**Hand-over after the visit: electrophysiology group, three rigs**

They record from brain slices on inverted microscopes. The microscope is bolted to an optical table and a laser enters it, so it cannot move. They need a hand-operated XY platform around it, with a breadboard deck, that carries specimen and manipulators together. We expect to sell 100 a year.

**Use**
- Travel of at least 20 mm on each axis.
- Load of 45 kg, half on each side. The specimen may sink by 1 mm at most.
- Turning a knob by 2 degrees, about the finest a hand can set, moves the deck 5 µm at most. Knob torque is 0.1 N m at most.
- One hand works both axes from one place.
- Each axis locks, and then holds against a 250 N push.
- Position can be read to 2 mm.

**Must fit**
- Microscope: body 320 mm wide. Pillar and viewing tube, each 190 mm wide, rise 125 mm behind and in front of the optical axis. The objective is 50 mm across.
- Specimen: round chamber adapter, 110 mm, with a rim 3 mm thick. Its seat lies 280 to 295 mm above the table. The other two rigs are 50 and 100 mm lower and should take the same platform.
- Manipulators: M6 on a 25 mm grid, with 150 x 350 mm of room on each side.
- Table: M6 on a 25 mm grid. The optical axis can fall anywhere between holes.
- Room on the table: 800 x 500 mm, with knobs and travel.

**Other limits**
- Mass 25 kg at most.
- Wiped with water and 70% ethanol; saline gets spilled.
- Works cost no more than 3,500 euros.

**Our side**
We are a small precision machine shop with CNC mills and lathes, grinding, a sheet laser, a press brake, engraving and 3D printers. Subcontractors do castings, extrusions, moulding, springs, heat treatment and coating. Motion parts and fasteners come from catalogues.

---

**What the rig demands**

The load is 45 kg, taken as 445 N. A locked deck must also take 250 N sideways. The middle has to stay open for the microscope, so the supports stand left and right of it.

**1. Four small crossed slides around the microscope**

One large XY stage needs a frame that joins its left and right sides. In front and behind, that frame meets the tube and pillar. Under the deck it takes room from the objectives. I put a small crossed pair on each of four towers instead, and the deck joins them.

Tower centres are at x = ±250 and y = 75 and -100 mm. Their spacings, 500 and 175 mm, are multiples of 25, so all four feet meet the table grid alike.

**2. An H-shaped deck, sized by sag**

The deck is 600 x 400 x 12.7 mm, with bays 242 mm wide and a neck of 197 mm. Each wing is 179 x 400 mm.

For a safe sum I put all 445 N at the middle of the 500 mm span and make the whole neck as narrow as the 93 mm beside the opening. The wings, 400 mm wide, reach 129 mm in from the supports. Sag = 445 x (129³ / 68,300 + (250³ - 129³) / 15,880) / (6 x 69,000) = 0.95 mm. A 10 mm plate gives 1.9 mm by the same sum.

The plate holds about 2.2 million mm³, which is 6 kg in aluminium and 17 kg in steel. Steel would take the platform from 18 to 29 kg, so the deck is 6061-T6.

The opening is 104 mm, with a ledge 110.2 mm wide and 3 mm deep for the adapter. Three turn buttons clamp its rim.

Holes tapped right through would drain saline onto the slides, and so would bare left and right edges. Nobody can wipe the slides under a laden deck, so three things keep it off them:

- **Grid holes:** the five outer columns of each wing can pass above a slide. Their holes are blind, 10 mm deep, and take 8 mm of screw.
- **Deck screws:** the 2.2 mm above each head is filled with neutral-cure silicone, which can be picked out again.
- **Edges:** a spill bar 3 mm high, bedded in the same silicone, runs along the left and the right edge. A spill leaves at the front, the back, the bays or the open holes.

The open holes nearest the slides are the 8 mm ones for cable ties, which reach 179 mm from the middle. At the hard stop that becomes 193 mm, and the slides' end screws begin at 198 mm, so 5 mm is left.

**3. Rollers, because of knob torque**

Greased dovetails at a friction of 0.15 would drag about 76 N under load and deck. Return springs strong enough to beat that would bring the screw to about 195 N and the knob to 0.13 N m. Crossed rollers should drag about 12 N, an estimate to be tested.

I use bought size 3 rails, 100 mm long, in slides 100 mm square and 25 mm high. Set screws press one rail inward to remove play.

**4. One driven corner**

Driving every corner takes eight drives; driving one takes two. The cost aim settles it. The deck drags the other three pairs, and both knobs sit at one corner for one hand.

- **Thread:** 1/4-40, 0.635 mm a turn. Two degrees move the deck 3.5 µm; M6 x 1 would move it 5.6 µm.
- **Travel:** 25.4 mm, or 40 turns. This leaves 2.7 mm spare at each end for a platform that stands off centre.
- **Springs:** two an axis, 0.83 N/mm each, stretched 19.5 to 44.9 mm. Together they pull 32 to 74 N and hold the stop block against the screw's ball end, so there is no backlash.
- **Stops:** the screw stops on its own bushing at both ends. Pins in the slides stop the carriages 1.3 mm later, so with centred slides the screw's thrust stays off them.

**5. A lock that grips a strip**

Locking the knob would hold only 32 N in one direction, because just the springs keep the carriage on the screw. So a spring-steel strip, fixed to the slide's base, runs through the stop block on the carriage. A lever presses a brass shoe on it, square to the travel.

At 1 N m an M5 stud presses about 1,000 N (1 / (0.2 x 0.005)). Two faces at a friction of 0.2 then hold 400 N. The strip also carries 1 mm ticks, read at the block's edge.

**6. Towers that change height**

Only the locked corner resists a push along the travel, so one tower may take all 250 N. A single 25 mm post, 200 mm tall, would bend 0.5 mm. Four posts held square between two plates bend 0.03 mm (250 x 200³ / (48 x 69,000 x 19,200)), before any give in the joints.

Each post is a stack of 100, 50 and 50 mm. Leaving out one or two short posts suits the lower rigs.

Six tower pieces and four slide halves, each held to 0.02 mm, can differ by 0.2 mm in all. The 4 mm height spacers therefore come in 0.02 mm grades over ±0.2 mm. Jack screws would let a user twist the deck.

**7. Feet that find a hole**

Each foot holds a slotted disc that turns and reaches a table hole up to 16 mm off centre. The farthest point between holes is 17.7 mm away. The missing 1.7 mm comes out of the spare travel.

The 250 N push enters the tower up to 269 mm up, at the upper slide's lock, which makes 67 N m. With the bolt 22 mm from the foot's edge, it needs 3.1 kN. An M6 at 10 N m gives about 8 kN.

**How the pieces are made at 100 a year**

- **Deck:** milled from ground plate, so both faces stay as bought; drilled and tapped from above, blind over the slides.
- **Slide halves:** milled from bar, with rail seats and shoulders in one set-up. All eight slides share the same two sections, and the driven ones only get extra holes. That is 80 m of each section a year; an extrusion would still need its seats milled.
- **Tower plates, discs, drive mounts, stop blocks, lock plates:** milled.
- **Posts, spacers, knobs, bushings, nuts, screws, spring anchors, lock shoes:** turned.
- **Ball tips:** turned, hardened and ground.
- **Lock strips and turn buttons:** laser cut; the strips are engraved.
- **Spill bars:** sawn from flat bar and drilled.
- **Springs:** coiled by a supplier.
- **Bought:** rails, roller cages, clamp levers, anvils, dowels, pins and fasteners.

**Order of assembly**

1. Press in the stop pins and dowels. Screw the rails to bases and carriages.
2. Hang the springs in the driven bases, join the halves, feed in the cages and fit their end screws. Set the preload.
3. Draw each spring out and screw the carriage's anchor through its loop. Fit drives, strips, blocks and levers.
4. Lay each disc in its foot before the posts go on, because they cover its edge. Stack the posts and add the tops.
5. Screw the lower slides to the towers and the upper ones across them, with a key through the carriages. Gauge the four heights and choose the spacers.
6. Set the towers on the table with the bolts loose. Fit the deck, run both strokes, then tighten the bolts from between the posts. Screw the spill bars down on a bead of silicone, and fill the deck screws' holes with it.

**Check against the brief**

| Target | Verdict |
|---|---|
| Travel 20 mm | Met: 25.4 mm |
| 45 kg, 1 mm sag | Met: under 0.95 mm |
| 5 µm for 2 degrees | Met: 3.5 µm |
| Knob 0.1 N m | To be tested; about 0.06 N m at 86 N and a friction of 0.17 |
| One hand, one place | Met for the knobs; open for the X lever |
| Lock 250 N | To be tested; about 400 N at the driven corner, but a push on a far wing isn't worked out |
| Reading 2 mm | Met on Y: 1 mm ticks; open on X, whose ticks lie under the deck |
| Body 320 mm | Met: 368 mm free at the hard stops |
| Pillar and tube, 190 mm wide at 125 mm | Met: 214 mm wide, free from 112.5 mm |
| Objective 50 mm | Met: 64 mm free at the hard stops |
| Adapter 110 mm, 3 mm rim | Met; the buttons clamp rims over 2 mm thick |
| Seat 280 to 295 mm; 50 and 100 mm lower | Met: 287.7, 237.7 and 187.7 mm |
| M6 grid and manipulator room | Met: 172 x 400 mm a side, inside the spill bars |
| Table grid, any position | Met, using up to 1.2 mm of spare travel an axis |
| Room 800 x 500 mm | Met: 698 x 428 mm |
| Mass 25 kg | Met: about 18 kg |
| Wiping and saline | To be tested; saline's ways off the deck stay 5 mm clear of the slides, but the adapter screws would rust and must become stainless |
| Cost | Not costed; works hours and catalogue prices must be added up before release. One driven corner, a shared slide section and bought rails serve it |

**Weak spots still open**

- A push on a far wing tries to turn the deck, and only the slides' stiffness resists that. At the outer edge, 250 N makes about 150 N m (250 x 0.6), which also twists the towers on their single bolts. Whether they hold must be worked out; if not, the opposite corner needs locks too.
- The X lever and scale lie under the deck and are awkward to reach and read. Users must try them on the first platform; if they can't manage, both must move out to the deck's edge.
- Nothing stops a user turning a knob against a set lock. Turned in, it makes the strip slip. Turned out, it leaves the stop block behind, and the deck jumps after it when the lock opens. That calls for an interlock, which isn't in the model yet.
- The slides have no seals. Saline must be wiped up at once.
- Saline stands in the blind grid holes, where a cloth doesn't reach. It must be soaked up with a twist of tissue, or it dries to salt in the threads. The buyer must be asked whether that will do, or whether to add plugs.
- The adapter screws, beside the chamber, are blackened steel, which saline rusts. They must become stainless.

A spill test must be passed before release. It has to show that saline doesn't creep along the deck's underside, from the open holes and edges to the slides.

design.py (build123d, millimetres) builds the pieces and their assembly, and ends with product, the parts list, where each made piece names the folder of its shop programs. Its other words: bodies: what moves as one, the first standing still; joins: how the copies of a body hold; joints: a tree, each at 0 in the pose drawn; holds_by: the pair that keeps a setting, or hand, or load; flexible: thin and springy; stops: copies that meet at the end of a range; followers: pushed along until they touch; springs: their two ends; order: each copy with the way it comes from, and how far; show: about six seconds of the product at work; stands: false if it is held, hung or bolted down; mounted: what a wall, door or bench holds; hosted: borne by the machine named in part_of; part_of: the larger machine; carries: the load of its use; yearly: how many are made in a year; spec: the ratings, loads, sizes and flows of such a product; tolerances: datums, sizes and fits that matter, by piece. Part 1 of 2:

FILE: design.py
"""Manual XY microscope platform: a tapped deck on four crossed roller stages and four towers."""
import math

from build123d import *


# Threads and their holes
GRID = 25
M3, M4, M5, M6 = 3, 4, 5, 6
PITCH = {M3: 0.5, M4: 0.7, M5: 0.8, M6: 1}
CLEAR = {M3: 3.4, M4: 4.3, M6: 6.6}
CBORE = {M3: 6, M6: 11.1}
EDGE = 0.4  # chamfer of small turned pieces
PRESS, SLIP = -0.03, 0.02  # reamed seats of the dowels, bored seat of the ball tip
WASHER_T = {M5: 1, M6: 1.6}

# Deck: an optical breadboard, M6 on 25 mm
DECK_L, DECK_W, DECK_T, DECK_R, DECK_EDGE = 600, 400, 12.7, 12, 0.5
BAY_L, NECK_W = 242, 197
OPENING_D, LEDGE_D, LEDGE_DEEP = 104, 110.2, 3  # seat of a 110 mm chamber adapter
OPENING_EDGE = 3  # chamfer underneath, which clears the objectives
RIM_R, RIM_SCREW_L = 59, 10  # the adapter passes between the three heads
CLEAT_L, CLEAT_W, CLEAT_T = 13, 7.4, 0.91  # a turn button under each head, over a rim of 108 or 110
CLEAT_SEAT_D, CLEAT_SEAT_DEEP = 13.5, 1  # sunk, so that it clamps any rim over 2 thick
DECK_CBORE_DEEP, DECK_SCREW_L = 8.2, 12  # a longer screw would meet the rails
TIE_X, TIE_Y, TIE_D = 175, 125, 8
SPOT_D, SPOT_DEEP = 12, 0.5  # a spot face over each support
GRID_DEEP = 10  # grid holes that can pass above a slide are blind, so that saline can't drain onto it
SPILL_W, SPILL_H, SPILL_TAP, SPILL_SCREW_L = 6, 3, 7, 8  # a raised bar along the left and right edges
TOWERS = [(x, y) for x in (-250, 250) for y in (75, -100)]  # the first is the driven corner

# Towers
TOWER_W, TOWER_T, TOWER_CBORE_DEEP, TOWER_SCREW_L = 76, 12, 7, 20
POST_D, POST_EDGE, CROSS_D = 25, 0.3, 5
SHIM_L, LONG_L, SHORT_L = 4, 100, 50
SHIM_STEP, SHIM_RANGE = 0.02, 0.2  # height spacers come in grades, which are chosen to level the four supports
POST_TAP, STUD_L = 19, 25  # a stud run right home still stands 6 proud
ACCESS_D = 16
FOOT_TAP, TOP_TAP, TOP_TAP_Y = 9, 14, GRID / 2
PIVOT_BORE, PIVOT_NECK, PIVOT_LEDGE, PIVOT_PLAY = 52, 44, 6, 0.4
PIVOT_SEAT, PIVOT_SEAT_W, FOOT_GAP = 5.5, 12.6, 20
TABLE_BOLT_L = 16

# Slide: x is the travel, z = 0 the underside of its base
SLIDE_W, SLIDE_H, TRAVEL, GAP = 100, 25, 25.4, 0.5
OVERRUN = 1.3  # the hard stops lie beyond the screw's stroke, so that centred slides keep its thrust off them
FLOOR, TRACK_Y, TRACK_Z = 8, 35, SLIDE_H / 2
PRELOAD_ROOM, PRELOAD_L = 0.4, 5  # the adjustable rail can shift so far each way
MOUNTING_CBORE_DEEP, MOUNTING_SCREW_L = 3.5, 12
DOWEL_D, DOWEL_L, DOWEL_AT, DOWEL_SLOT = 4, 10, 40, 5.5
STOP_SLOT_W, STOP_SLOT_DEEP = 5, 5
ANCHOR_X, ANCHOR_L, ANCHOR_D, ANCHOR_NECK_D, ANCHOR_NECK_L = 45, 12.5, 3, 2.2, 1.5  # a spring's loop lies in the neck
ANCHOR_HEAD_D, ANCHOR_HEAD_H, ANCHOR_SLOT, ANCHOR_RELIEF = 6, 2, 1.2, 1.1
ANCHOR_CBORE, ANCHOR_CBORE_DEEP = 6.5, 2.3
SPRING_Y, GROOVE_W = 16, 8
SPRING_D, SPRING_WIRE, SPRING_COILS, SPRING_FREE = 7, 1, 49, 60  # a pair pulls 32 to 74 N
SLIDE_TAP = 10

# Bought crossed roller way, size 3 x 100: a pair of rails is 18 wide and 8 high
RAIL_L, RAIL_W, RAIL_H, PAIR_W = 100, 8.3, 8, 18
RELIEF_W, RELIEF_Y = 0.8, 6.7
RAIL_HOLE_Y, RAIL_PITCH, RAIL_CBORE_DEEP, RAIL_SCREW_L = 3.5, 25, 3.1, 12  # each hole passes an M3 screw and is tapped M4
ADJUST_CBORE, ADJUST_CBORE_DEEP, ADJUST_SCREW_L = 8, 4.5, 10  # the adjustable rail is held from below by its M4 threads
END_Y, END_TAP, END_SCREW_L, END_HEAD_D, END_HEAD_H = 4, 8, 6, 7.4, 2
ROLLER_D, ROLLER_L, ROLLER_PITCH, ROLLERS, CAGE_T, CAGE_H = 3, 2.8, 5, 14, 0.5, 7

# Drive: u runs from the slide's middle toward the knob, d outward from the slide's side
DRIVE_D = 13.5
MOUNT_U, MOUNT_T, MOUNT_R, MOUNT_SOLE, MOUNT_CORNER = 35, 13, 8, 8, 6
LUG_U, LUG_H, LUG_HOLES, LUG_Z, SIDE_SCREW_L = 14.5, 9, (18, 25.5), 4.5, 12
BOSS_SCREW_Z, NOTCH_W = 3.5, 6.2  # the screw under the bushing takes a knock on the knob
MOUNT_BORE, NOSE_D, FINE = 9.525, 9.5, 0.635  # takes a 3/8 inch micrometer nose; 40 threads an inch
NUT_AF, NUT_T = 12, 5
BARREL_D, BUSH_THREAD_L = 12.5, 10
THREAD_D, SPINDLE_D, SPINDLE_PLAY = 6.35, 7, 0.05  # 1/4-40 thread behind a plain, ground spindle
SHOULDER_D, TAPER_L, UNDERCUT_D, UNDERCUT_L = 6.75, 1, 5.4, 1.5
SHANK_D, SHANK_L = 5, 13
BALL_R, BALL_D, BALL_L, BALL_DEEP = 12, 4, 5, 4  # a pin with a ball end so flat that driving against the lock doesn't dent the anvil
ANVIL_D, ANVIL_PROUD, ANVIL_SHANK_L, ANVIL_SEAT_DEEP = 6, 5, 6, 9  # support pin DIN 6321 A 6, shank 4 n6
KNOB_U, KNOB_L, SLEEVE_D, GRIP_D, GRIP_L, KNOB_EDGE = 61.5, 60, 15, 17.5, 25, 1
KNOB_BORE, KNOB_BORE_L = 13, 28
KNOB_PIN_D, KNOB_PIN_L, KNOB_PIN_AT = 2, 16, 9  # a cross pin carries the torque, and the thrust at the stop

# Stop block, lock and scale
BLOCK_U, BLOCK_L, BLOCK_D = -18.5, 38, 20
BLOCK_HOLES, BLOCK_CBORE_DEEP, BLOCK_SCREW_L = (26, 17), 7, 20
BACK_T, CHANNEL_W, CHANNEL_DEEP, PAD_L = 4, 12, 1.3, 8
STRIP_T, STRIP_W, STRIP_U = 0.76, 11, (-38, 29)
LOCK_Z, LOCK_TURN = 16, 90  # a quarter turn lifts the shoe 0.2
SHOE_D, SHOE_T, SHOE_SEAT_D, SHOE_SEAT_DEEP = 6, 1.5, 6.3, 3
DRAG_D, DRAG_WIRE, DRAG_COILS, DRAG_FREE = 8, 1, 2.5, 8.5  # a spring presses 20 N under the lever, whose friction keeps it open
DRAG_SEAT_D, DRAG_SEAT_DEEP = 8.5, 5
TICK_W, TICK_DEEP, TICK_L = 0.15, 0.3, (1.5, 2.5, 3.5)  # 1 mm, 5 mm and mid-travel, on the strip; read at the block's edge

# Adjustable clamping lever M5 x 16
LEVER_L, LEVER_STUD, LEVER_HUB, LEVER_COLLAR = 45, 16, 14, 10
LEVER_SEAT, LEVER_HH, LEVER_H, LEVER_LIFT = 4, 20, 30, 3.5
LEVER_W, LEVER_PAD_L, LEVER_PAD_T = 7.5, 9, 6.5

# Sizes that follow
HALF, STROKE = SLIDE_W / 2, TRAVEL / 2
HARD_STOP = STROKE + OVERRUN
RAIL_LOW, RAIL_TOP = TRACK_Z - RAIL_H / 2, TRACK_Z + RAIL_H / 2
INNER_Y, OUTER_Y = TRACK_Y - PAIR_W / 2, TRACK_Y + PAIR_W / 2
FLANGE_Z = RAIL_TOP + GAP
VEE_Y = PAIR_W / 2 - ROLLER_D / math.sqrt(2)  # where the flanks of the vee would meet
CAGE_FREE = (RAIL_L - (ROLLERS - 1) * ROLLER_PITCH - ROLLER_D) / 2
SPRING_L = 2 * ANCHOR_X + ANCHOR_NECK_D  # inside the hooks
INDEX_U = BLOCK_U + BLOCK_L / 2
TIP_U = INDEX_U + ANVIL_PROUD
SPINDLE_U = TIP_U + BALL_L - BALL_DEEP
SPINDLE_L = KNOB_U + KNOB_BORE_L - SPINDLE_U
BARREL_L = KNOB_U + KNOB_BORE_L - STROKE - MOUNT_U - MOUNT_T  # going in, the floor of the knob stops on the barrel
THREAD_L = BUSH_THREAD_L + TRAVEL  # coming out, the spindle's shoulder stops in the bushing
KNOB_PIN_Z = KNOB_BORE_L + KNOB_PIN_AT
DRAG_L = BACK_T + STRIP_T + SHOE_T + LEVER_STUD - WASHER_T[M5] - BLOCK_D + DRAG_SEAT_DEEP
POST_Z = [TOWER_T + SHIM_L + h for h in (0, LONG_L, LONG_L + SHORT_L, LONG_L + 2 * SHORT_L)]
SLIDE_Z = POST_Z[-1] + TOWER_T
TABLE_Z = TABLE_BOLT_L - WASHER_T[M6] - PIVOT_SEAT  # the four table bolts go this far into the optical table
DECK_Z = TABLE_Z + SLIDE_Z + 2 * SLIDE_H + DECK_T

# Hole patterns
SIGNS = (-1, 1)
CORNERS = [(a * GRID, b * GRID) for a, b in ((-1, -1), (1, -1), (1, 1), (-1, 1))]
ALONG, ACROSS = [(s * GRID, 0) for s in SIGNS], [(0, s * GRID) for s in SIGNS]
TOP_TAPS = [*ALONG, (0, 0), *ACROSS]
TOP_ACCESS = [(x / 2, y / 2) for x, y in CORNERS]
RAIL_X = [(i - 1.5) * RAIL_PITCH for i in range(4)]
ADJUST_HOLES, FIXED_HOLES = ([(x, s * (OUTER_Y - RAIL_HOLE_Y)) for x in RAIL_X] for s in SIGNS)
CARRIAGE_RAIL_HOLES = [(x, s * (INNER_Y + RAIL_HOLE_Y)) for s in SIGNS for x in RAIL_X]
ANCHOR_HOLES = [(a * ANCHOR_X, b * SPRING_Y) for a in SIGNS for b in SIGNS]
CARRIAGE_DOWELS = [(0, s * DOWEL_AT) for s in SIGNS]
MOUNT_HOLES = [*((u, LUG_Z) for u in LUG_HOLES), (MOUNT_U + MOUNT_T / 2, BOSS_SCREW_Z)]
BASE_SIDE_HOLES = sorted((s * u, z) for s in SIGNS for u, z in MOUNT_HOLES)  # drives go on either hand
CARRIAGE_SIDE_X = sorted(s * BLOCK_U + a * BLOCK_HOLES[0] / 2 for s in SIGNS for a in SIGNS)
BLOCK_X = [s * BLOCK_HOLES[0] / 2 for s in SIGNS]
BLOCK_Z = [TRACK_Z + s * BLOCK_HOLES[1] / 2 for s in SIGNS]
DECK_SCREWS = [(x + a, y + b) for x, y in TOWERS for a, b in CORNERS]
SPOTS = [(x, y + GRID) for x, y in TOWERS]
TIES = [(a * TIE_X, b * TIE_Y) for a in SIGNS for b in SIGNS]
RIM_ANGLES = 30, 150, 270
RIM_SCREWS = [(RIM_R * math.cos(math.radians(a)), RIM_R * math.sin(math.radians(a))) for a in RIM_ANGLES]
DECK_GRID = [(x, y) for y in [(j + 0.5) * GRID - DECK_W / 2 for j in range(DECK_W // GRID)]
             for x in [(i + 0.5) * GRID - DECK_L / 2 for i in range(DECK_L // GRID)]
             if (abs(x) > BAY_L / 2 or abs(y) < NECK_W / 2) and math.hypot(x, y) > LEDGE_D / 2 + M6]
BLIND_X = TOWERS[-1][0] - HALF - HARD_STOP - M6 / 2  # holes farther out can pass above a slide
OPEN_GRID, BLIND_GRID = ([p for p in DECK_GRID if (abs(p[0]) > BLIND_X) == blind] for blind in (False, True))
SPILL_BARS = [(s * (DECK_L / 2 - DECK_EDGE - SPILL_W / 2), 0) for s in SIGNS]
SPILL_HOLES = [(0, y) for y in (-150, -50, 50, 150)]
SPILL_SCREWS = [(x, y) for x, _ in SPILL_BARS for _, y in SPILL_HOLES]
TICKS = [(INDEX_U + i, TICK_L[(i % 5 == 0) + (i == 0)]) for i in range(-round(STROKE), round(STROKE) + 1)]

LOW, HIGH = (Align.CENTER, Align.CENTER, Align.MIN), (Align.CENTER, Align.CENTER, Align.MAX)


def on(z, points):
    return [Pos(x, y, z) for x, y in points]


def under(z, points):
    return [Pos(x, y, z) * Rot(180, 0, 0) for x, y in points]


def beside(y, points, way):
    """Places (x, z) on an upright face at y, which looks along way * Y."""
    return [Pos(x, y, z) * Rot(-90 * way, 0, 0) for x, z in points]


def bore(d, deep):
    """A hole that goes in from each of the current places."""
    Cylinder(d / 2, deep, align=HIGH, mode=Mode.SUBTRACT)


def deck_outline():
    with BuildSketch() as outline:
        Rectangle(DECK_L, DECK_W)
        with Locations(*[(0, s * DECK_W / 2) for s in SIGNS]):
            Rectangle(BAY_L, DECK_W - NECK_W, mode=Mode.SUBTRACT)
        fillet(outline.vertices(), DECK_R)
    return outline.sketch


def make_deck():
    with BuildPart() as deck:
        extrude(deck_outline(), amount=-DECK_T)
        CounterBoreHole(OPENING_D / 2, LEDGE_D / 2, LEDGE_DEEP)
        chamfer(deck.edges().group_by(Axis.Z)[-1], DECK_EDGE)
        chamfer(deck.faces().sort_by(Axis.Z)[0].inner_wires().edges(), OPENING_EDGE)
        with Locations(*DECK_SCREWS):
            CounterBoreHole(CLEAR[M6] / 2, CBORE[M6] / 2, DECK_CBORE_DEEP)
        with Locations(*SPOTS):
            bore(SPOT_D, SPOT_DEEP)
        with Locations(*RIM_SCREWS):
            bore(CLEAT_SEAT_D, CLEAT_SEAT_DEEP)
        for points, d, deep in ((RIM_SCREWS, M4, DECK_T), (TIES, TIE_D, DECK_T), (OPEN_GRID, M6, DECK_T),
                                (BLIND_GRID, M6, GRID_DEEP), (SPILL_SCREWS, M3, SPILL_TAP)):
            with Locations(*points):
                bore(d, deep)
    return deck.part


def cleat_outline():
    with BuildSketch() as outline:
        Circle(CLEAT_L / 2)
        Rectangle(2 * CLEAT_L, CLEAT_W, mode=Mode.INTERSECT)
        Circle(CLEAR[M4] / 2, mode=Mode.SUBTRACT)
    return outline.sketch


def make_adapter_cleat():
    with BuildPart() as cleat:
        extrude(cleat_outline(), amount=CLEAT_T)
    return cleat.part


def make_spill_bar():
    with BuildPart() as bar:
        Box(SPILL_W, DECK_W - 2 * DECK_R, SPILL_H, align=LOW)
        with Locations(*on(SPILL_H, SPILL_HOLES)):
            bore(CLEAR[M3], SPILL_H)
    return bar.part


def side_holes(deep, y=0):
    """Tapped holes for accessories in two edges of a tower plate."""
    with Locations(*[Pos(s * TOWER_W / 2, s * y, TOWER_T / 2) * Rot(0, 90 * s, 0) for s in SIGNS]):
        bore(M6, deep)


def make_tower_foot():
    with BuildPart() as foot:
        Box(TOWER_W, TOWER_W, TOWER_T, align=LOW)
        with Locations((0, 0, TOWER_T)):
            CounterBoreHole(PIVOT_NECK / 2, PIVOT_BORE / 2, TOWER_T - PIVOT_LEDGE)
        with Locations((0, TOWER_W / 2)):  # the gap lets the foot slide under a bolt that is already started
            Box(FOOT_GAP, TOWER_W, TOWER_T, align=LOW, mode=Mode.SUBTRACT)
        with Locations(*under(0, CORNERS)):
            CounterBoreHole(CLEAR[M6] / 2, CBORE[M6] / 2, TOWER_CBORE_DEEP)
        side_holes(FOOT_TAP)
    return foot.part


def make_tower_top():
    with BuildPart() as top:
        Box(TOWER_W, TOWER_W, TOWER_T, align=LOW)
        with Locations(*on(TOWER_T, CORNERS)):
            CounterBoreHole(CLEAR[M6] / 2, CBORE[M6] / 2, TOWER_CBORE_DEEP)
        for points, d in ((TOP_ACCESS, ACCESS_D), (TOP_TAPS, M6)):
            with Locations(*on(TOWER_T, points)):
                bore(d, TOWER_T)
        side_holes(TOP_TAP, TOP_TAP_Y)
    return top.part


def make_pivot_plate():
    with BuildPart() as plate:
        with BuildSketch(Plane.XY.offset(GAP)):
            Circle((PIVOT_NECK - PIVOT_PLAY) / 2)
        extrude(amount=PIVOT_LEDGE - GAP)
        with BuildSketch(Plane.XY.offset(PIVOT_LEDGE)):
            Circle((PIVOT_BORE - PIVOT_PLAY) / 2)
        extrude(amount=TOWER_T - GAP - PIVOT_LEDGE)
        for z, width in ((0, CLEAR[M6]), (PIVOT_SEAT, PIVOT_SEAT_W)):
            with BuildSketch(Plane.XY.offset(z)):
                SlotCenterPoint((0, PIVOT_BORE / 2), (0, 0), width)
            extrude(amount=TOWER_T, mode=Mode.SUBTRACT)
    return plate.part


def post(length):
    with BuildPart() as spacer:
        Cylinder(POST_D / 2, length, align=LOW)
        chamfer(spacer.edges().filter_by(GeomType.CIRCLE), POST_EDGE)
        with Locations(*on(length, [(0, 0)]), *under(0, [(0, 0)])):
            bore(M6, POST_TAP)
        with Locations(*beside(POST_D / 2, [(0, length / 2)], 1)):  # takes a tommy bar
            bore(CROSS_D, POST_D)
    return spacer.part


def make_long_post():
    return post(LONG_L)


def make_short_post():
    return post(SHORT_L)


def make_height_spacer():
    with BuildPart() as spacer:
        Cylinder(POST_D / 2, SHIM_L, align=LOW)
        chamfer(spacer.edges().filter_by(GeomType.CIRCLE), POST_EDGE)
        Hole(CLEAR[M6] / 2)
    return spacer.part


def make_follower_base():
    wall = -OUTER_Y - PRELOAD_ROOM
    with BuildPart() as base:
        with BuildSketch(Plane.YZ):
            Polygon((-HALF, 0), (HALF, 0), (HALF, RAIL_TOP), (OUTER_Y, RAIL_TOP), (OUTER_Y, RAIL_LOW), (TRACK_Y, RAIL_LOW), (TRACK_Y, FLOOR),
                    (-TRACK_Y, FLOOR), (-TRACK_Y, RAIL_LOW), (wall, RAIL_LOW), (wall, RAIL_TOP), (-HALF, RAIL_TOP), align=None)
        extrude(amount=HALF, both=True)
        with Locations(*under(0, ADJUST_HOLES)):
            CounterBoreHole(M4 / 2 + PRELOAD_ROOM, ADJUST_CBORE / 2, ADJUST_CBORE_DEEP)
        with Locations(*under(0, FIXED_HOLES)):
            bore(M3, RAIL_LOW)
        with Locations(*on(FLOOR, ALONG)):
            CounterBoreHole(CLEAR[M6] / 2, CBORE[M6] / 2, MOUNTING_CBORE_DEEP)
        for x, d, deep in ((0, DOWEL_D + PRESS, DOWEL_L / 2), (-DOWEL_AT, DOWEL_D + SLIP, FLOOR)):
            with Locations((x, 0, FLOOR)):
                bore(d, deep)
        with BuildSketch():  # the second dowel only squares the axes
            with Locations((DOWEL_AT, 0)):
                SlotOverall(DOWEL_SLOT, DOWEL_D + SLIP)
        extrude(amount=FLOOR, mode=Mode.SUBTRACT)
        with Locations(*beside(-HALF, [(x, TRACK_Z) for x in RAIL_X], -1)):
            bore(M4, HALF + wall)
        with Locations(*beside(HALF, [(0, LUG_Z)], 1)):  # for accessories
            bore(M4, SLIDE_TAP)
    return base.part


def make_slide_base():
    with BuildPart() as base:
        add(make_follower_base())
        with Locations(*under(0, ANCHOR_HOLES)):
            CounterBoreHole(M4 / 2, ANCHOR_CBORE / 2, ANCHOR_CBORE_DEEP)
        with Locations(*beside(HALF, BASE_SIDE_HOLES, 1)):
            bore(M3, SLIDE_TAP)
    return base.part


def make_follower_carriage():
    with BuildPart() as carriage:
        with BuildSketch(Plane.YZ):
            Polygon((0, RAIL_LOW), (INNER_Y, RAIL_LOW), (INNER_Y, RAIL_TOP), (TRACK_Y, RAIL_TOP), (TRACK_Y, FLANGE_Z), (HALF, FLANGE_Z),
                    (HALF, SLIDE_H), (0, SLIDE_H), align=None)
            with Locations((SPRING_Y, RAIL_LOW)):  # arched groove for a spring
                SlotOverall(2 * (FLANGE_Z - RAIL_LOW), GROOVE_W, rotation=90, mode=Mode.SUBTRACT)
            mirror(about=Plane.YZ)
        extrude(amount=HALF, both=True)
        with BuildSketch(Plane.XY.offset(RAIL_LOW)):  # the ends of this slot are the hard stops
            SlotOverall(2 * HARD_STOP + DOWEL_D, STOP_SLOT_W)
        extrude(amount=STOP_SLOT_DEEP, mode=Mode.SUBTRACT)
        for points, d in ((CORNERS + ACROSS, M6), (ALONG, CBORE[M6]), (CARRIAGE_RAIL_HOLES, M3)):
            with Locations(*on(SLIDE_H, points)):
                bore(d, SLIDE_H)
        with Locations(*on(SLIDE_H, CARRIAGE_DOWELS)):
            bore(DOWEL_D + PRESS, DOWEL_L / 2)
    return carriage.part


def make_slide_carriage():
    with BuildPart() as carriage:
        add(make_follower_carriage())
        with Locations(*on(SLIDE_H, ANCHOR_HOLES)):
            CounterBoreHole(M4 / 2, ANCHOR_CBORE / 2, ANCHOR_CBORE_DEEP)
        with Locations(*beside(HALF, [(x, BLOCK_Z[1]) for x in CARRIAGE_SIDE_X], 1)):
            bore(M3, SLIDE_TAP)
    return carriage.part


def make_spring_anchor():
    with BuildPart() as anchor:
        Cylinder(ANCHOR_HEAD_D / 2, ANCHOR_HEAD_H, align=LOW)
        Cylinder(ANCHOR_D / 2, ANCHOR_L, align=HIGH)
        chamfer(anchor.edges().sort_by(Axis.Z)[0], EDGE)
        with Locations((0, 0, -ANCHOR_RELIEF)):
            Cylinder(M4 / 2, FLOOR - ANCHOR_CBORE_DEEP - ANCHOR_RELIEF, align=HIGH)
        with BuildSketch(Plane.XY.offset(ANCHOR_CBORE_DEEP - TRACK_Z)):
            Circle(ANCHOR_D / 2)
            Circle(ANCHOR_NECK_D / 2, mode=Mode.SUBTRACT)
        extrude(amount=ANCHOR_NECK_L / 2, both=True, mode=Mode.SUBTRACT)
        with Locations((0, 0, ANCHOR_HEAD_H)):
            Box(ANCHOR_HEAD_D, ANCHOR_SLOT, ANCHOR_HEAD_H, mode=Mode.SUBTRACT)
    return anchor.part


def coil(d, wire, length):
    with BuildPart() as spring:
        Cylinder(d / 2, length, align=LOW)
        Hole(d / 2 - wire)
    return spring.part


def make_return_spring():
    return coil(SPRING_D, SPRING_WIRE, SPRING_L)


def make_lever_spring():
    return coil(DRAG_D, DRAG_WIRE, DRAG_L)


def mount_outline():
    """The boss of a drive mount, as (d, z)."""
    with BuildSketch() as outline:
        top, out = TRACK_Z + MOUNT_R, DRIVE_D + MOUNT_R
        Polygon((0, 0), (MOUNT_SOLE, 0), (out, LUG_Z), (out, top), (MOUNT_SOLE, top), (0, RAIL_TOP), align=None)
        fillet(outline.vertices().group_by(Axis.X)[-1], MOUNT_CORNER)
    return outline.sketch


def mount(hand):
    with BuildPart() as part:
        with BuildSketch(Plane.YZ.offset(hand * MOUNT_U)):
            add(mount_outline())
            with Locations((DRIVE_D, TRACK_Z)):
                Circle(MOUNT_BORE / 2, mode=Mode.SUBTRACT)
        extrude(amount=hand * MOUNT_T)
        with BuildSketch(Plane.YZ.offset(hand * LUG_U)):
            Rectangle(BACK_T, LUG_H, align=Align.MIN)
        extrude(amount=hand * (MOUNT_U - LUG_U))
        with BuildSketch(Plane.XZ.offset(-BACK_T - STRIP_T)):  # notch for the head of the third screw
            x = hand * MOUNT_HOLES[-1][0]
            SlotCenterPoint((x, 0), (x, BOSS_SCREW_Z), NOTCH_W)
        extrude(amount=-DRIVE_D - MOUNT_R, mode=Mode.SUBTRACT)
        with Locations(*beside(BACK_T + STRIP_T, [(hand * u, z) for u, z in MOUNT_HOLES], 1)):
            bore(CLEAR[M3], BACK_T + STRIP_T)
    return part.part


def make_x_drive_mount():
    return mount(-1)


def make_y_drive_mount():
    return mount(1)


def make_bushing():
    with BuildPart() as bushing:
        Cylinder(BARREL_D / 2, BARREL_L, align=LOW)
        Cylinder(NOSE_D / 2, MOUNT_T + NUT_T, align=HIGH)
        ends = bushing.edges().filter_by(GeomType.CIRCLE).sort_by(Axis.Z)
        chamfer([ends[0], ends[-1]], EDGE)
        Hole(THREAD_D / 2)
        with Locations((0, 0, BARREL_L - BUSH_THREAD_L)):  # guides the spindle, whose shoulder stops at its end
            bore(SPINDLE_D, BARREL_L + MOUNT_T + NUT_T)
    return bushing.part


def make_bushing_nut():
    with BuildPart() as nut:
        with BuildSketch():
            RegularPolygon(NUT_AF / 2, 6, major_radius=False)
            Circle(NOSE_D / 2, mode=Mode.SUBTRACT)
        extrude(amount=NUT_T)
        with Locations((0, 0, NUT_T)):  # takes off the corners of the outer face
            Cone(NUT_AF / 2 + 2 * NUT_T, NUT_AF / 2, NUT_T, align=HIGH, mode=Mode.INTERSECT)
    return nut.part


def screw_profile():
    """Corners (r, z) from the ball's end: spindle, shoulder, undercut, thread, shank."""
    plain, fine, shank, shoulder, end = (SPINDLE_D - SPINDLE_PLAY) / 2, THREAD_D / 2, SHANK_D / 2 - SLIP, SPINDLE_L - THREAD_L, SPINDLE_L + SHANK_L
    return [(plain - EDGE, 0), (plain, EDGE), (plain, shoulder - TAPER_L), (SHOULDER_D / 2, shoulder),
            (UNDERCUT_D / 2, shoulder), (UNDERCUT_D / 2, shoulder + UNDERCUT_L), (fine, shoulder + UNDERCUT_L),
            (fine, SPINDLE_L - EDGE), (fine - EDGE, SPINDLE_L), (shank, SPINDLE_L), (shank, end - EDGE), (shank - EDGE, end)]


def make_drive_screw():
    with BuildPart() as screw:
        with BuildSketch(Plane.XZ):
            Polygon((0, 0), *screw_profile(), (0, SPINDLE_L + SHANK_L), align=None)
        revolve(axis=Axis.Z)
        with Locations(*under(0, [(0, 0)])):
            bore(BALL_D + PRESS, BALL_DEEP)
        with Locations(*beside(SHANK_D / 2, [(0, SPINDLE_L + KNOB_PIN_AT)], 1)):
            bore(KNOB_PIN_D, SHANK_D)
    return screw.part


def crown(r):
    """How far the ball end falls back at radius r."""
    return BALL_R - math.sqrt(BALL_R ** 2 - r ** 2)


def make_ball_tip():
    r = BALL_D / 2
    with BuildPart() as tip:
        with BuildSketch(Plane.XZ):
            with BuildLine():
                RadiusArc((0, 0), (r, crown(r)), -BALL_R)
                Polyline((r, crown(r)), (r, BALL_L - EDGE), (r - EDGE, BALL_L), (0, BALL_L), (0, 0))
            make_face()
        revolve(axis=Axis.Z)
    return tip.part


def make_knob():
    step, sleeve, grip = KNOB_L - GRIP_L, SLEEVE_D / 2, GRIP_D / 2
    with BuildPart() as knob:
        with BuildSketch(Plane.XZ):
            Polygon((0, 0), (sleeve, 0), (sleeve, step - grip + sleeve), (grip, step), (grip, KNOB_L - KNOB_EDGE), (grip - KNOB_EDGE, KNOB_L), (0, KNOB_L), align=None)
        revolve(axis=Axis.Z)
        with Locations(*under(0, [(0, 0)])):
            CounterBoreHole(SHANK_D / 2, KNOB_BORE / 2, KNOB_BORE_L, KNOB_BORE_L + SHANK_L + 1)
        with Locations(*beside(grip, [(0, KNOB_PIN_Z)], 1)):
            bore(KNOB_PIN_D, GRIP_D)
    return knob.part


def make_stop_block():
    with BuildPart() as block:
        with BuildSketch(Plane.YZ):
            with Locations((BACK_T, 0)):
                Rectangle(BLOCK_D - BACK_T, SLIDE_H, align=Align.MIN)
            with Locations((BACK_T, TRACK_Z)):  # channel for the lock strip
                Rectangle(2 * CHANNEL_DEEP, CHANNEL_W, mode=Mode.SUBTRACT)
        extrude(amount=BLOCK_L / 2, both=True)
        with Locations(*beside(BLOCK_D, [(x, z) for x in BLOCK_X for z in BLOCK_Z], 1)):
            CounterBoreHole(CLEAR[M3] / 2, CBORE[M3] / 2, BLOCK_CBORE_DEEP)
        with Locations(*beside(BACK_T, [(0, LOCK_Z)], -1)):
            CounterBoreHole(M5 / 2, SHOE_SEAT_D / 2, SHOE_SEAT_DEEP)
        with Locations(*beside(BLOCK_D, [(0, LOCK_Z)], 1)):
            bore(DRAG_SEAT_D, DRAG_SEAT_DEEP)
        with Locations(*[Pos(s * BLOCK_L / 2, DRIVE_D, TRACK_Z) * Rot(0, 90 * s, 0) for s in SIGNS]):  # the anvil goes in either end
            bore(DOWEL_D + PRESS, ANVIL_SEAT_DEEP)
    return block.part


def make_lock_plate():
    with BuildPart() as plate:
        with BuildSketch(Plane.YZ):  # the step clears the slide's base
            Polygon((GAP, 0), (BACK_T, 0), (BACK_T, SLIDE_H), (0, SLIDE_H), (0, FLANGE_Z), (GAP, FLANGE_Z), align=None)
        extrude(amount=BLOCK_L / 2, both=True)
        with BuildSketch(Plane.XZ.offset(-BACK_T)):  # the strip runs free of all but the pad behind the shoe
            with Locations(*[(s * (PAD_L + BLOCK_L) / 2, TRACK_Z) for s in SIGNS]):
                SlotOverall(BLOCK_L, CHANNEL_W)
        extrude(amount=GAP, mode=Mode.SUBTRACT)
        for z, d in zip(BLOCK_Z, (M3, CLEAR[M3])):
            with Locations(*beside(BACK_T, [(x, z) for x in BLOCK_X], 1)):
                bore(d, BACK_T)
    return plate.part


def strip_outline(hand):
    """A lock strip as seen from outside."""
    low, high = TRACK_Z - STRIP_W / 2, TRACK_Z + STRIP_W / 2
    with BuildSketch() as outline:
        corners = (STRIP_U[0], low), (LUG_U, low), (LUG_U, GAP), (STRIP_U[1], GAP), (STRIP_U[1], high), (STRIP_U[0], high)
        Polygon(*[(-hand * u, z) for u, z in corners[::-hand]], align=None)
        fillet(outline.vertices(), 1)
        with Locations(*[(-hand * u, LUG_Z) for u in LUG_HOLES]):
            Circle(CLEAR[M3] / 2, mode=Mode.SUBTRACT)
    return outline.sketch


def lock_strip(hand):
    with BuildPart() as strip:
        extrude(strip_outline(hand), amount=STRIP_T)
        with BuildSketch(Plane.XY.offset(STRIP_T)):
            for u, length in TICKS:
                with Locations((-hand * u, TRACK_Z + (STRIP_W - length) / 2)):
                    Rectangle(TICK_W, length)
        extrude(amount=-TICK_DEEP, mode=Mode.SUBTRACT)
    return strip.part


def make_x_lock_strip():
    return lock_strip(-1)


def make_y_lock_strip():
    return lock_strip(1)


def make_lock_shoe():
    with BuildPart() as shoe:
        Cylinder(SHOE_D / 2, SHOE_T, align=LOW)
    return shoe.part


# Bought parts
def socket(across, deep, z):
    with BuildPart() as key:
        with BuildSketch(Plane.XY.offset(z)):
            RegularPolygon(across / 2, 6, major_radius=False)
        extrude(amount=-deep)
    return key.part


def make_cap_screw(d, length):
    head, key = {M3: (5.5, 2.5), M4: (7, 3), M6: (10, 5)}[d]
    with BuildPart() as screw:
        Cylinder(head / 2, d, align=LOW)
        Cylinder(d / 2, length, align=HIGH)
        add(socket(key, 0.55 * d, d), mode=Mode.SUBTRACT)
    return screw.part


def make_button_screw(d, length):
    head, key, high = {M4: (7.6, 2.5, 2.2), M6: (10.5, 4, 3.3)}[d]
    with BuildPart() as screw:
        with BuildSketch(Plane.XZ):
            with BuildLine():
                Polyline((0.65 * key, high), (0, high), (0, -length), (d / 2, -length), (d / 2, 0), (head / 2, 0), (head / 2, 0.15 * high))
                RadiusArc((head / 2, 0.15 * high), (0.65 * key, high), -0.6 * head)
            make_face()
        revolve(axis=Axis.Z)
        add(socket(key, 0.6 * high, high), mode=Mode.SUBTRACT)
    return screw.part


def make_set_screw(d, length):
    with BuildPart() as screw:
        Cylinder(d / 2, length, align=HIGH)
        chamfer(screw.edges().sort_by(Axis.Z)[0], 0.1 * d)
        add(socket(d / 2, 0.7 * d, 0), mode=Mode.SUBTRACT)
    return screw.part


def make_washer(d):
    with BuildPart() as washer:
        Cylinder(d, WASHER_T[d], align=LOW)
        Hole({M5: 5.3, M6: 6.4}[d] / 2)
    return washer.part


def make_rail():
    half = [(RELIEF_Y, RELIEF_W / 2), (VEE_Y + RELIEF_W / 2, RELIEF_W / 2), (RAIL_W, RAIL_W - VEE_Y), (RAIL_W, RAIL_H / 2), (0, RAIL_H / 2)]
    with BuildPart() as rail:
        with BuildSketch(Plane.YZ):
            Polygon(*half, *[(y, -z) for y, z in reversed(half)], align=None)
        extrude(amount=RAIL_L / 2, both=True)
        with Locations(*[(x, RAIL_HOLE_Y, RAIL_H / 2) for x in RAIL_X]):
            CounterBoreHole(M4 / 2, CBORE[M3] / 2, RAIL_CBORE_DEEP)
        with Locations(*RAIL_ENDS):
            bore(M3, END_TAP)
    return rail.part


def make_roller_cage():
    with BuildPart() as cage:
        Box(ROLLERS * ROLLER_PITCH, CAGE_T, CAGE_H)
        with Locations(*[Pos((i - (ROLLERS - 1) / 2) * ROLLER_PITCH, 0) * Rot(45 * (-1) ** i, 0, 0) for i in range(ROLLERS)]):
            Cylinder(ROLLER_D / 2, ROLLER_L)
    return cage.part


def make_end_screw():
    with BuildPart() as screw:
        Cylinder(END_HEAD_D / 2, END_HEAD_H, align=LOW)
        Cylinder(M3 / 2, END_SCREW_L, align=HIGH)
        add(socket(2, 1.4, END_HEAD_H), mode=Mode.SUBTRACT)
    return screw.part


def make_dowel(d, length):
    with BuildPart() as pin:
        Cylinder(d / 2, length, align=LOW)
        chamfer(pin.edges().filter_by(GeomType.CIRCLE), d / 8)
    return pin.part


def make_anvil():
    with BuildPart() as anvil:
        Cylinder(ANVIL_D / 2, ANVIL_PROUD, align=LOW)
        Cylinder(DOWEL_D / 2, ANVIL_SHANK_L, align=HIGH)
        ends = anvil.edges().filter_by(GeomType.CIRCLE).sort_by(Axis.Z)
        chamfer([ends[0], ends[-1]], EDGE)
    return anvil.part


def make_knob_pin():
    with BuildPart() as pin:
        Cylinder(KNOB_PIN_D / 2, KNOB_PIN_L)
        chamfer(pin.edges().filter_by(GeomType.CIRCLE), 0.1 * KNOB_PIN_D)
        Hole(0.3 * KNOB_PIN_D)
        with Locations((0, -KNOB_PIN_D / 2)):
            Box(0.12 * KNOB_PIN_D, KNOB_PIN_D, KNOB_PIN_L, mode=Mode.SUBTRACT)
    return pin.part


def make_lever_insert():
    with BuildPart() as insert:
        Cylinder(LEVER_COLLAR / 2, LEVER_SEAT, align=LOW)
        chamfer(insert.edges().group_by(Axis.Z)[0], 0.5)
        Cylinder(0.31 * LEVER_HUB, LEVER_SEAT + 0.3 * LEVER_HH, align=LOW)  # toothed part, inside the hub
        Cylinder(0.12 * LEVER_HUB, 0.95 * LEVER_HH, align=LOW)  # screw that holds the lever
        with Locations((0, 0, 0.88 * LEVER_HH)):
            Cylinder(0.23 * LEVER_HUB, 0.1 * LEVER_HH, align=LOW)
        with Locations((0, 0, 0.98 * LEVER_HH)):
            Box(0.5 * LEVER_HUB, 0.07 * LEVER_HUB, 0.1 * LEVER_HH, mode=Mode.SUBTRACT)
        Cylinder(M5 / 2, LEVER_STUD, align=HIGH)
        chamfer(insert.edges().sort_by(Axis.Z)[0], 0.1 * M5)
    return insert.part


def make_lever():
    with BuildPart() as lever:
        with BuildSketch(Plane.XZ):  # the arm, with a finger pad under its tip
            pad, low = LEVER_L - LEVER_PAD_L, LEVER_H - LEVER_PAD_T
            Polygon((0, 0.6 * LEVER_HH), (pad - 2, low - 0.5), (pad, low - 2), (LEVER_L, low), (LEVER_L, LEVER_H), (LEVER_HUB / 3, LEVER_HH - 0.5), (0, LEVER_HH - 0.5), align=None)
        extrude(amount=LEVER_W / 2, both=True)
        fillet(lever.edges().filter_by(Plane.XZ).filter_by(lambda e: e.center().X > 1 and abs(e.center().Y) > 1), 1.2)
        with Locations((0, 0, LEVER_SEAT)):
            Cone(LEVER_HUB / 2, 0.44 * LEVER_HUB, LEVER_HH - LEVER_SEAT, align=LOW)
        with Locations((0, 0, LEVER_SEAT)):
            Cylinder(0.31 * LEVER_HUB + 0.1, 0.3 * LEVER_HH + 0.3, align=LOW, mode=Mode.SUBTRACT)
        Cylinder(0.12 * LEVER_HUB + 0.1, LEVER_HH, align=LOW, mode=Mode.SUBTRACT)
        with Locations((0, 0, 0.88 * LEVER_HH - LEVER_LIFT - 2.5)):  # room for the lift
            Cylinder(0.23 * LEVER_HUB + 0.15, LEVER_HH, align=LOW, mode=Mode.SUBTRACT)
    return lever.part


# Places. Slides count tower by tower, X before Y; the first two are driven.
RAIL_ENDS = [Pos(s * RAIL_L / 2, END_Y) * Rot(0, 90 * s, 0) for s in SIGNS]
RAILS = [Pos(0, s * y, TRACK_Z) * Rot(0, 90 - 90 * way, 90 + 90 * s * way) for y, way in ((OUTER_Y, 1), (INNER_Y, -1)) for s in SIGNS]  # the first is adjustable
towers = on(TABLE_Z, TOWERS)
posts = [t * Pos(*c) for t in towers for c in CORNERS]
slides = [t * Pos(0, 0, SLIDE_Z + k * SLIDE_H) * Rot(0, 0, 90 * k) for t in towers for k in (0, 1)]
driven = list(zip(slides, SIGNS))  # with the end at which each has its knob
sides = [(s * Pos(0, HALF), hand) for s, hand in driven]
drives = [s * Pos(0, DRIVE_D, TRACK_Z) * Rot(0, 90 * hand, 0) * Rot(0, 0, -90 * hand) for s, hand in sides]
blocks = [s * Pos(hand * BLOCK_U, 0) for s, hand in sides]
shoes = [b * Pos(0, BACK_T + STRIP_T, LOCK_Z) * Rot(-90, 0, 90) for b in blocks]
levers = [s * Pos(0, 0, SHOE_T + LEVER_STUD) for s in shoes]  # the X lever is under the deck
drags = [lever * Pos(0, 0, -WASHER_T[M5] - DRAG_L) for lever in levers]
cleats = [Pos(0, 0, DECK_Z - CLEAT_SEAT_DEEP) * Rot(0, 0, a) * Pos(RIM_R, 0) for a in RIM_ANGLES]
springs = [s * Pos(0, y * SPRING_Y, TRACK_Z) * Rot(0, -90 * hand, 0) * Pos(0, 0, -SPRING_L / 2) for s, hand in driven for y in SIGNS]


def copies(piece, frames, places=(Pos(),)):
    return [frame * place * piece for frame in frames for place in places]

if __name__ == "__main__":
    dowel, anchor = make_dowel(DOWEL_D, DOWEL_L), make_spring_anchor()
    side_screw = make_cap_screw(M3, SIDE_SCREW_L)
    block_seat = BLOCK_D - BLOCK_CBORE_DEEP
    assembly = Compound(children=[
        *copies(make_tower_foot(), towers),  # Tower foot
        *copies(make_pivot_plate(), towers),  # Pivot plate
        *copies(make_washer(M6), towers, [Pos(0, 0, PIVOT_SEAT)]),  # Table washer
        *copies(make_cap_screw(M6, TABLE_BOLT_L), towers, [Pos(0, 0, PIVOT_SEAT + WASHER_T[M6])]),  # Table bolt
        *copies(make_height_spacer(), posts, [Pos(0, 0, TOWER_T)]),  # Height spacer
        *copies(make_long_post(), posts, [Pos(0, 0, POST_Z[0])]),  # Long post
        *copies(make_short_post(), posts, [Pos(0, 0, z) for z in POST_Z[1:3]]),  # Short post
        *copies(make_set_screw(M6, STUD_L), posts, [Pos(0, 0, z + STUD_L / 2) for z in POST_Z[1:3]]),  # Post stud
        *copies(make_tower_top(), towers, [Pos(0, 0, POST_Z[3])]),  # Tower top
        *copies(make_cap_screw(M6, TOWER_SCREW_L), towers, under(TOWER_CBORE_DEEP, CORNERS) + on(SLIDE_Z - TOWER_CBORE_DEEP, CORNERS)),  # Tower screw
        *copies(make_slide_base(), slides[:2]),  # Slide base
        *copies(make_slide_carriage(), slides[:2]),  # Slide carriage
        *copies(make_follower_base(), slides[2:]),  # Follower base
        *copies(make_follower_carriage(), slides[2:]),  # Follower carriage
        *copies(make_rail(), slides, RAILS),  # Rail
        *copies(make_roller_cage(), slides, [Pos(0, s * TRACK_Y, TRACK_Z) for s in SIGNS]),  # Roller cage
        *copies(make_end_screw(), slides, [rail * end for rail in RAILS for end in RAIL_ENDS]),  # Rail end screw
        *copies(make_cap_screw(M3, RAIL_SCREW_L), slides, [rail * Pos(x, RAIL_HOLE_Y, RAIL_H / 2 - RAIL_CBORE_DEEP) for rail in RAILS[1:] for x in RAIL_X]),  # Rail screw
        *copies(make_cap_screw(M4, ADJUST_SCREW_L), slides, under(ADJUST_CBORE_DEEP, ADJUST_HOLES)),  # Outer rail screw
        *copies(make_set_screw(M4, PRELOAD_L), slides, beside(-OUTER_Y - PRELOAD_L, [(x, TRACK_Z) for x in RAIL_X], -1)),  # Preload screw
        *copies(dowel, slides, [Pos(0, 0, FLOOR - DOWEL_L / 2)]),  # Stop pin
        *copies(dowel, slides[::2], on(SLIDE_H - DOWEL_L / 2, CARRIAGE_DOWELS)),  # Dowel
        *copies(make_button_screw(M6, MOUNTING_SCREW_L), slides, on(FLOOR - MOUNTING_CBORE_DEEP, ALONG)),  # Slide screw
        *[s * Pos(0, 0, TRACK_Z) * Rot(0, turn, 0) * Pos(-hand * ANCHOR_X, y * SPRING_Y, TRACK_Z - ANCHOR_CBORE_DEEP) * anchor for s, hand in driven for turn in (180, 0) for y in SIGNS],  # Spring anchor
        *copies(make_return_spring(), springs),  # Return spring
        sides[0][0] * make_x_drive_mount(),  # X drive mount-1
        sides[1][0] * make_y_drive_mount(),  # Y drive mount-1
        *[s * p * side_screw for s, hand in sides for p in beside(BACK_T + STRIP_T, [(hand * u, z) for u, z in MOUNT_HOLES], 1)],  # Mount screw
        *copies(make_bushing(), drives, [Pos(0, 0, MOUNT_U + MOUNT_T)]),  # Bushing
        *copies(make_bushing_nut(), drives, under(MOUNT_U, [(0, 0)])),  # Bushing nut
        *copies(make_drive_screw(), drives, [Pos(0, 0, SPINDLE_U)]),  # Drive screw
        *copies(make_ball_tip(), drives, [Pos(0, 0, TIP_U)]),  # Ball tip
        *copies(make_knob(), drives, [Pos(0, 0, KNOB_U)]),  # Knob
        *copies(make_knob_pin(), drives, beside(0, [(0, KNOB_U + KNOB_PIN_Z)], 1)),  # Knob pin
        *copies(make_stop_block(), blocks),  # Stop block
        *copies(make_anvil(), drives, [Pos(0, 0, INDEX_U)]),  # Anvil
        *copies(make_lock_plate(), blocks),  # Lock plate
        *copies(side_screw, blocks, beside(block_seat, [(x, BLOCK_Z[0]) for x in BLOCK_X], 1)),  # Lock plate screw
        *copies(make_cap_screw(M3, BLOCK_SCREW_L), blocks, beside(block_seat, [(x, BLOCK_Z[1]) for x in BLOCK_X], 1)),  # Block screw
        sides[0][0] * Pos(0, BACK_T) * Rot(90, 180, 0) * make_x_lock_strip(),  # X lock strip-1
        sides[1][0] * Pos(0, BACK_T) * Rot(90, 180, 0) * make_y_lock_strip(),  # Y lock strip-1
        *copies(make_lock_shoe(), shoes),  # Lock shoe
        *copies(make_lever_insert(), levers),  # Lever stud
        *copies(make_lever(), levers),  # Clamp lever
        *copies(make_lever_spring(), drags),  # Lever spring
        *copies(make_washer(M5), drags, [Pos(0, 0, DRAG_L)]),  # Lever washer
        Pos(0, 0, DECK_Z) * make_deck(),  # Deck-1
        *copies(make_cap_screw(M6, DECK_SCREW_L), on(DECK_Z - DECK_CBORE_DEEP, DECK_SCREWS)),  # Deck screw
        *copies(make_adapter_cleat(), cleats),  # Adapter cleat
        *copies(make_button_screw(M4, RIM_SCREW_L), cleats, [Pos(0, 0, CLEAT_T)]),  # Adapter screw
        *copies(make_spill_bar(), on(DECK_Z, SPILL_BARS)),  # Spill bar
        *copies(make_cap_screw(M3, SPILL_SCREW_L), on(DECK_Z + SPILL_H, SPILL_SCREWS)),  # Spill bar screw
    ])


def made(names, material, finish, **more):
    return {name: {"folder": name.lower().replace(" ", "_"), "material": material, "finish": finish, **more} for name in names}


def thread(male, d, pitch, z0, z1, frame=Pos()):
    return [{"male": male, "d": d, "pitch": pitch, "from": point(frame, 0, 0, z0), "to": point(frame, 0, 0, z1)}]


def named(piece, k, each=1, which=None):
    """The copies of a piece that belong to tower, slide or drive number k."""
    return [f"{piece}-{k * each + i + 1}" for i in which or range(each)]


def point(frame, *p):
    return [round(v, 3) for v in (frame * Pos(*p)).position]


def way(frame, *v):
    return [round(b - a) for a, b in zip(point(frame, 0, 0, 0), point(frame, *v))]


def put(names, frame=None, side=(0, 0, 1), travel=30):
    return {"put": names, "from": way(frame or Pos(), *side), "travel": travel}


def half_of(piece, k):
    """The base or carriage of slide k."""
    return named(f"Slide {piece}", k) if k < 2 else named(f"Follower {piece}", k - 2)


def handed(piece, k):
    return [f"{'XY'[k]} {piece}-1"]


def lower_half(k):
    """What is fast to the base of slide k."""
    names = (half_of("base", k) + named("Rail", k, 4, (0, 1)) + named("Rail end screw", k, 8, range(4)) + named("Rail screw", k, 12, range(4))
             + named("Outer rail screw", k, 4) + named("Preload screw", k, 4) + named("Stop pin", k) + named("Slide screw", k, 2))
    if k < 2:
        names += (handed("drive mount", k) + handed("lock strip", k) + named("Spring anchor", k, 4, (0, 1)) + named("Return spring", k, 2)
                  + named("Mount screw", k, 3) + named("Bushing", k) + named("Bushing nut", k))
    return names


def upper_half(k):
    """What is fast to the carriage of slide k."""
    names = half_of("carriage", k) + named("Rail", k, 4, (2, 3)) + named("Rail end screw", k, 8, range(4, 8)) + named("Rail screw", k, 12, range(4, 12))
    if k < 2:
        names += (named("Spring anchor", k, 4, (2, 3)) + named("Lock plate screw", k, 2) + named("Block screw", k, 2)
                  + [f"{piece}-{k + 1}" for piece in ("Stop block", "Anvil", "Lock plate", "Lock shoe", "Lever spring")])
    return names + (named("Dowel", k // 2, 2) if k % 2 == 0 else [])


UP, DOWN, OUT, IN = (0, 0, 1), (0, 0, -1), (0, 1, 0), (0, -1, 0)


def tower_steps(t):
    return [{"group": f"tower {t + 1}", "steps": [
        {"put": named("Tower foot", t)}, put(named("Pivot plate", t)), put(named("Height spacer", t, 4)), put(named("Long post", t, 4)),
        put(named("Tower screw", t, 8, range(4)), side=DOWN),
        *[put(named(piece, t, 8, range(level, 8, 2))) for level in (0, 1) for piece in ("Post stud", "Short post")],
        put(named("Tower top", t)), put(named("Tower screw", t, 8, range(4, 8)))]},
        put([f"@tower {t + 1}"]), put(named("Table washer", t)), put(named("Table bolt", t))]


def drive_steps(k):
    s, d, hand, one = slides[k], drives[k], SIGNS[k], lambda piece: named(piece, k)
    return [
        # A hook draws each spring out along its groove, and the anchor is screwed down through its loop
        put(named("Spring anchor", k, 4, (2, 3))),
        {"group": f"drive {k + 1}", "steps": [
            {"put": handed("drive mount", k)}, put(one("Bushing"), d), put(one("Bushing nut"), d, DOWN),
            {"group": f"screw {k + 1}", "steps": [{"put": one("Drive screw")}, put(one("Ball tip"), d, DOWN)]},
            put([f"@screw {k + 1}"], d, DOWN, 110), put(one("Knob"), d, UP, 50), put(one("Knob pin"), d, OUT)]},
        put([f"@drive {k + 1}"], s, OUT), put(handed("lock strip", k), s, (-hand, 0, 0), 90), put(named("Mount screw", k, 3), s, OUT),
        {"group": f"lock {k + 1}", "steps": [
            {"put": one("Stop block")}, put(one("Anvil"), d), put(one("Lock shoe"), s, IN), put(one("Lock plate"), s, IN), put(named("Lock plate screw", k, 2), s, OUT)]},
        # The block is tightened under the springs' thrust, so that it bears on its screws and a jolt can't shift it back
        put([f"@lock {k + 1}"], d, DOWN, 60), put(named("Block screw", k, 2), s, OUT),
        put(one("Lever spring"), s, OUT), put(one("Lever washer"), s, OUT), put(one("Lever stud") + one("Clamp lever"), s, OUT)]


def slide_steps(k):
    s = slides[k]
    ends = [named("Rail end screw", k, 8, which) for which in ((1, 2, 5, 6), (0, 3, 4, 7))]
    return [{"group": f"slide {k + 1}", "steps": [
        {"put": half_of("base", k)}, put(named("Stop pin", k)), put(named("Rail", k, 4, (0, 1))),
        put(named("Rail screw", k, 12, range(4))), put(named("Outer rail screw", k, 4), side=DOWN),
        *([put(named("Spring anchor", k, 4, (0, 1)), side=DOWN), put(named("Return spring", k, 2))] if k < 2 else []),
        {"group": f"carriage {k + 1}", "steps": [
            {"put": half_of("carriage", k)}, *([put(named("Dowel", k // 2, 2))] if k % 2 == 0 else []),
            put(named("Rail", k, 4, (2, 3)), side=DOWN), put(named("Rail screw", k, 12, range(4, 12)), side=DOWN)]},
        put([f"@carriage {k + 1}"]), put(named("Roller cage", k, 2), s, (1, 0, 0), 100),
        put(ends[0], s, (1, 0, 0), 15), put(ends[1], s, (-1, 0, 0), 15), put(named("Preload screw", k, 4), s, IN, 15),
        *(drive_steps(k) if k < 2 else [])]},
        put([f"@slide {k + 1}"]), put(named("Slide screw", k, 2), travel=40)]


def joints(k, axis):
    """Slide, knob, lock and cages of one axis. The ball ends the slide's range one way; a hand can push it on to its hard stop the other way."""
    along, unlocked = way(drives[k], *UP), {f"{axis} lock": LOCK_TURN}  # the user opens the lock first; there is no interlock
    return [
        {"name": axis, "type": "slide", "on": CARRIER[k], "moves": CARRIER[k + 1], "at": point(slides[k], 0, 0, TRACK_Z), "axis": along,
         "range": [-HARD_STOP, STROKE], "after": unlocked, "holds_by": named("Lock shoe", k) + handed("lock strip", k)},
        {"name": f"{axis} knob", "type": "screw", "on": CARRIER[k], "moves": f"{axis} knob", "at": point(drives[k], 0, 0, KNOB_U), "axis": along,
         "pitch": FINE, "range": [-TURNS, TURNS], "after": unlocked},
        {"name": f"{axis} lock", "type": "screw", "on": CARRIER[k + 1], "moves": f"{axis} lever", "at": point(levers[k], 0, 0, 0), "axis": way(levers[k], *UP),
         "pitch": PITCH[M5], "range": [0, LOCK_SWING[k]], "holds_by": named("Lever spring", k) + named("Lever washer", k)},
        *[{"name": f"cage {i + 1}", "type": "slide", "on": CARRIER[k], "moves": f"cage {i + 1}", "at": point(slides[i // 2], 0, SIGNS[i % 2] * TRACK_Y, TRACK_Z),
           "axis": along, "range": [-CAGE_FREE, CAGE_FREE]} for i in CAGES[k]]]


def move_to(x, y, seconds):
    cages = {f"cage {i + 1}": share * STROKE / 2 for k, share in enumerate((x, y)) for i in CAGES[k]}
    return {"move": {"x knob": x * TURNS, "y knob": y * TURNS, **cages}, "seconds": seconds}


def lock_act(k, axis, verb, sense):
    curve = [[0, 1000], [8, 500], [16, 20], [LOCK_TURN, 20]][::sense]  # N mm; the peak is 25 N at the lever's pad
    return {"act": f"{verb} the {axis} clamp lever", "joint": f"{axis} lock", "from": curve[0][0], "to": curve[-1][0], "grip": f"Clamp lever-{k + 1}",
            "at": point(levers[k], LEVER_L - LEVER_PAD_L / 2, -sense * LEVER_W / 2, LEVER_H - LEVER_PAD_T / 2 - 1), "hold": "Tower foot-1",
            "by": [*named("Lever spring", k), named("Lever stud", k) + named("Lock shoe", k), "grease"], "curve": curve, "source": "worked"}


def knob_act(k, axis):
    return {"act": f"move the deck in {axis}", "joint": f"{axis} knob", "from": TURNS, "to": -TURNS, "grip": f"Knob-{k + 1}",
            "at": point(drives[k], GRIP_D / 2, 0, KNOB_U + KNOB_L - GRIP_L / 2), "hold": "Tower foot-1",
            "by": [*named("Return spring", k, 2), named("Drive screw", k) + named("Bushing", k), "grease"],
            "curve": [[TURNS, 32], [0, 43], [-TURNS, 54]], "source": "worked"}


def held(datum, *faces, place=0.02, more=()):
    """Limits of the faces that set a support's height or locate a rail."""
    return {"general": "ISO 2768-mK", "datums": [datum], "features": [*({"at": at, "place": place} for at in faces), *more]}


AL, BRIGHT_AL, BLACK_AL = "aluminium 6061-T6", "anodised aluminium", "black anodise"
BLACK, STAINLESS = {"finish": "blackened steel"}, {"finish": "stainless steel"}
DOWEL = {"bought": f"hardened dowel pin {DOWEL_D} m6 x {DOWEL_L}, steel, ISO 8734", "material": "hardened steel", "finish": "ground steel", "grams": 1}
LEVER = f"adjustable clamping lever M5 x {LEVER_STUD}, lever {LEVER_L} mm, zinc"
RATED_N, DRAG_N, HAND_N = 445, 12, 100  # 45 kg, centred; the drag of four slides under it; a knock on a knob
TURNS = 360 * STROKE / FINE  # of a knob, in degrees, from mid-travel to a stop
LOCK_SWING = (135, 180)  # the X lever then meets the deck; the Y lever has no stop, and unscrews if it is turned further
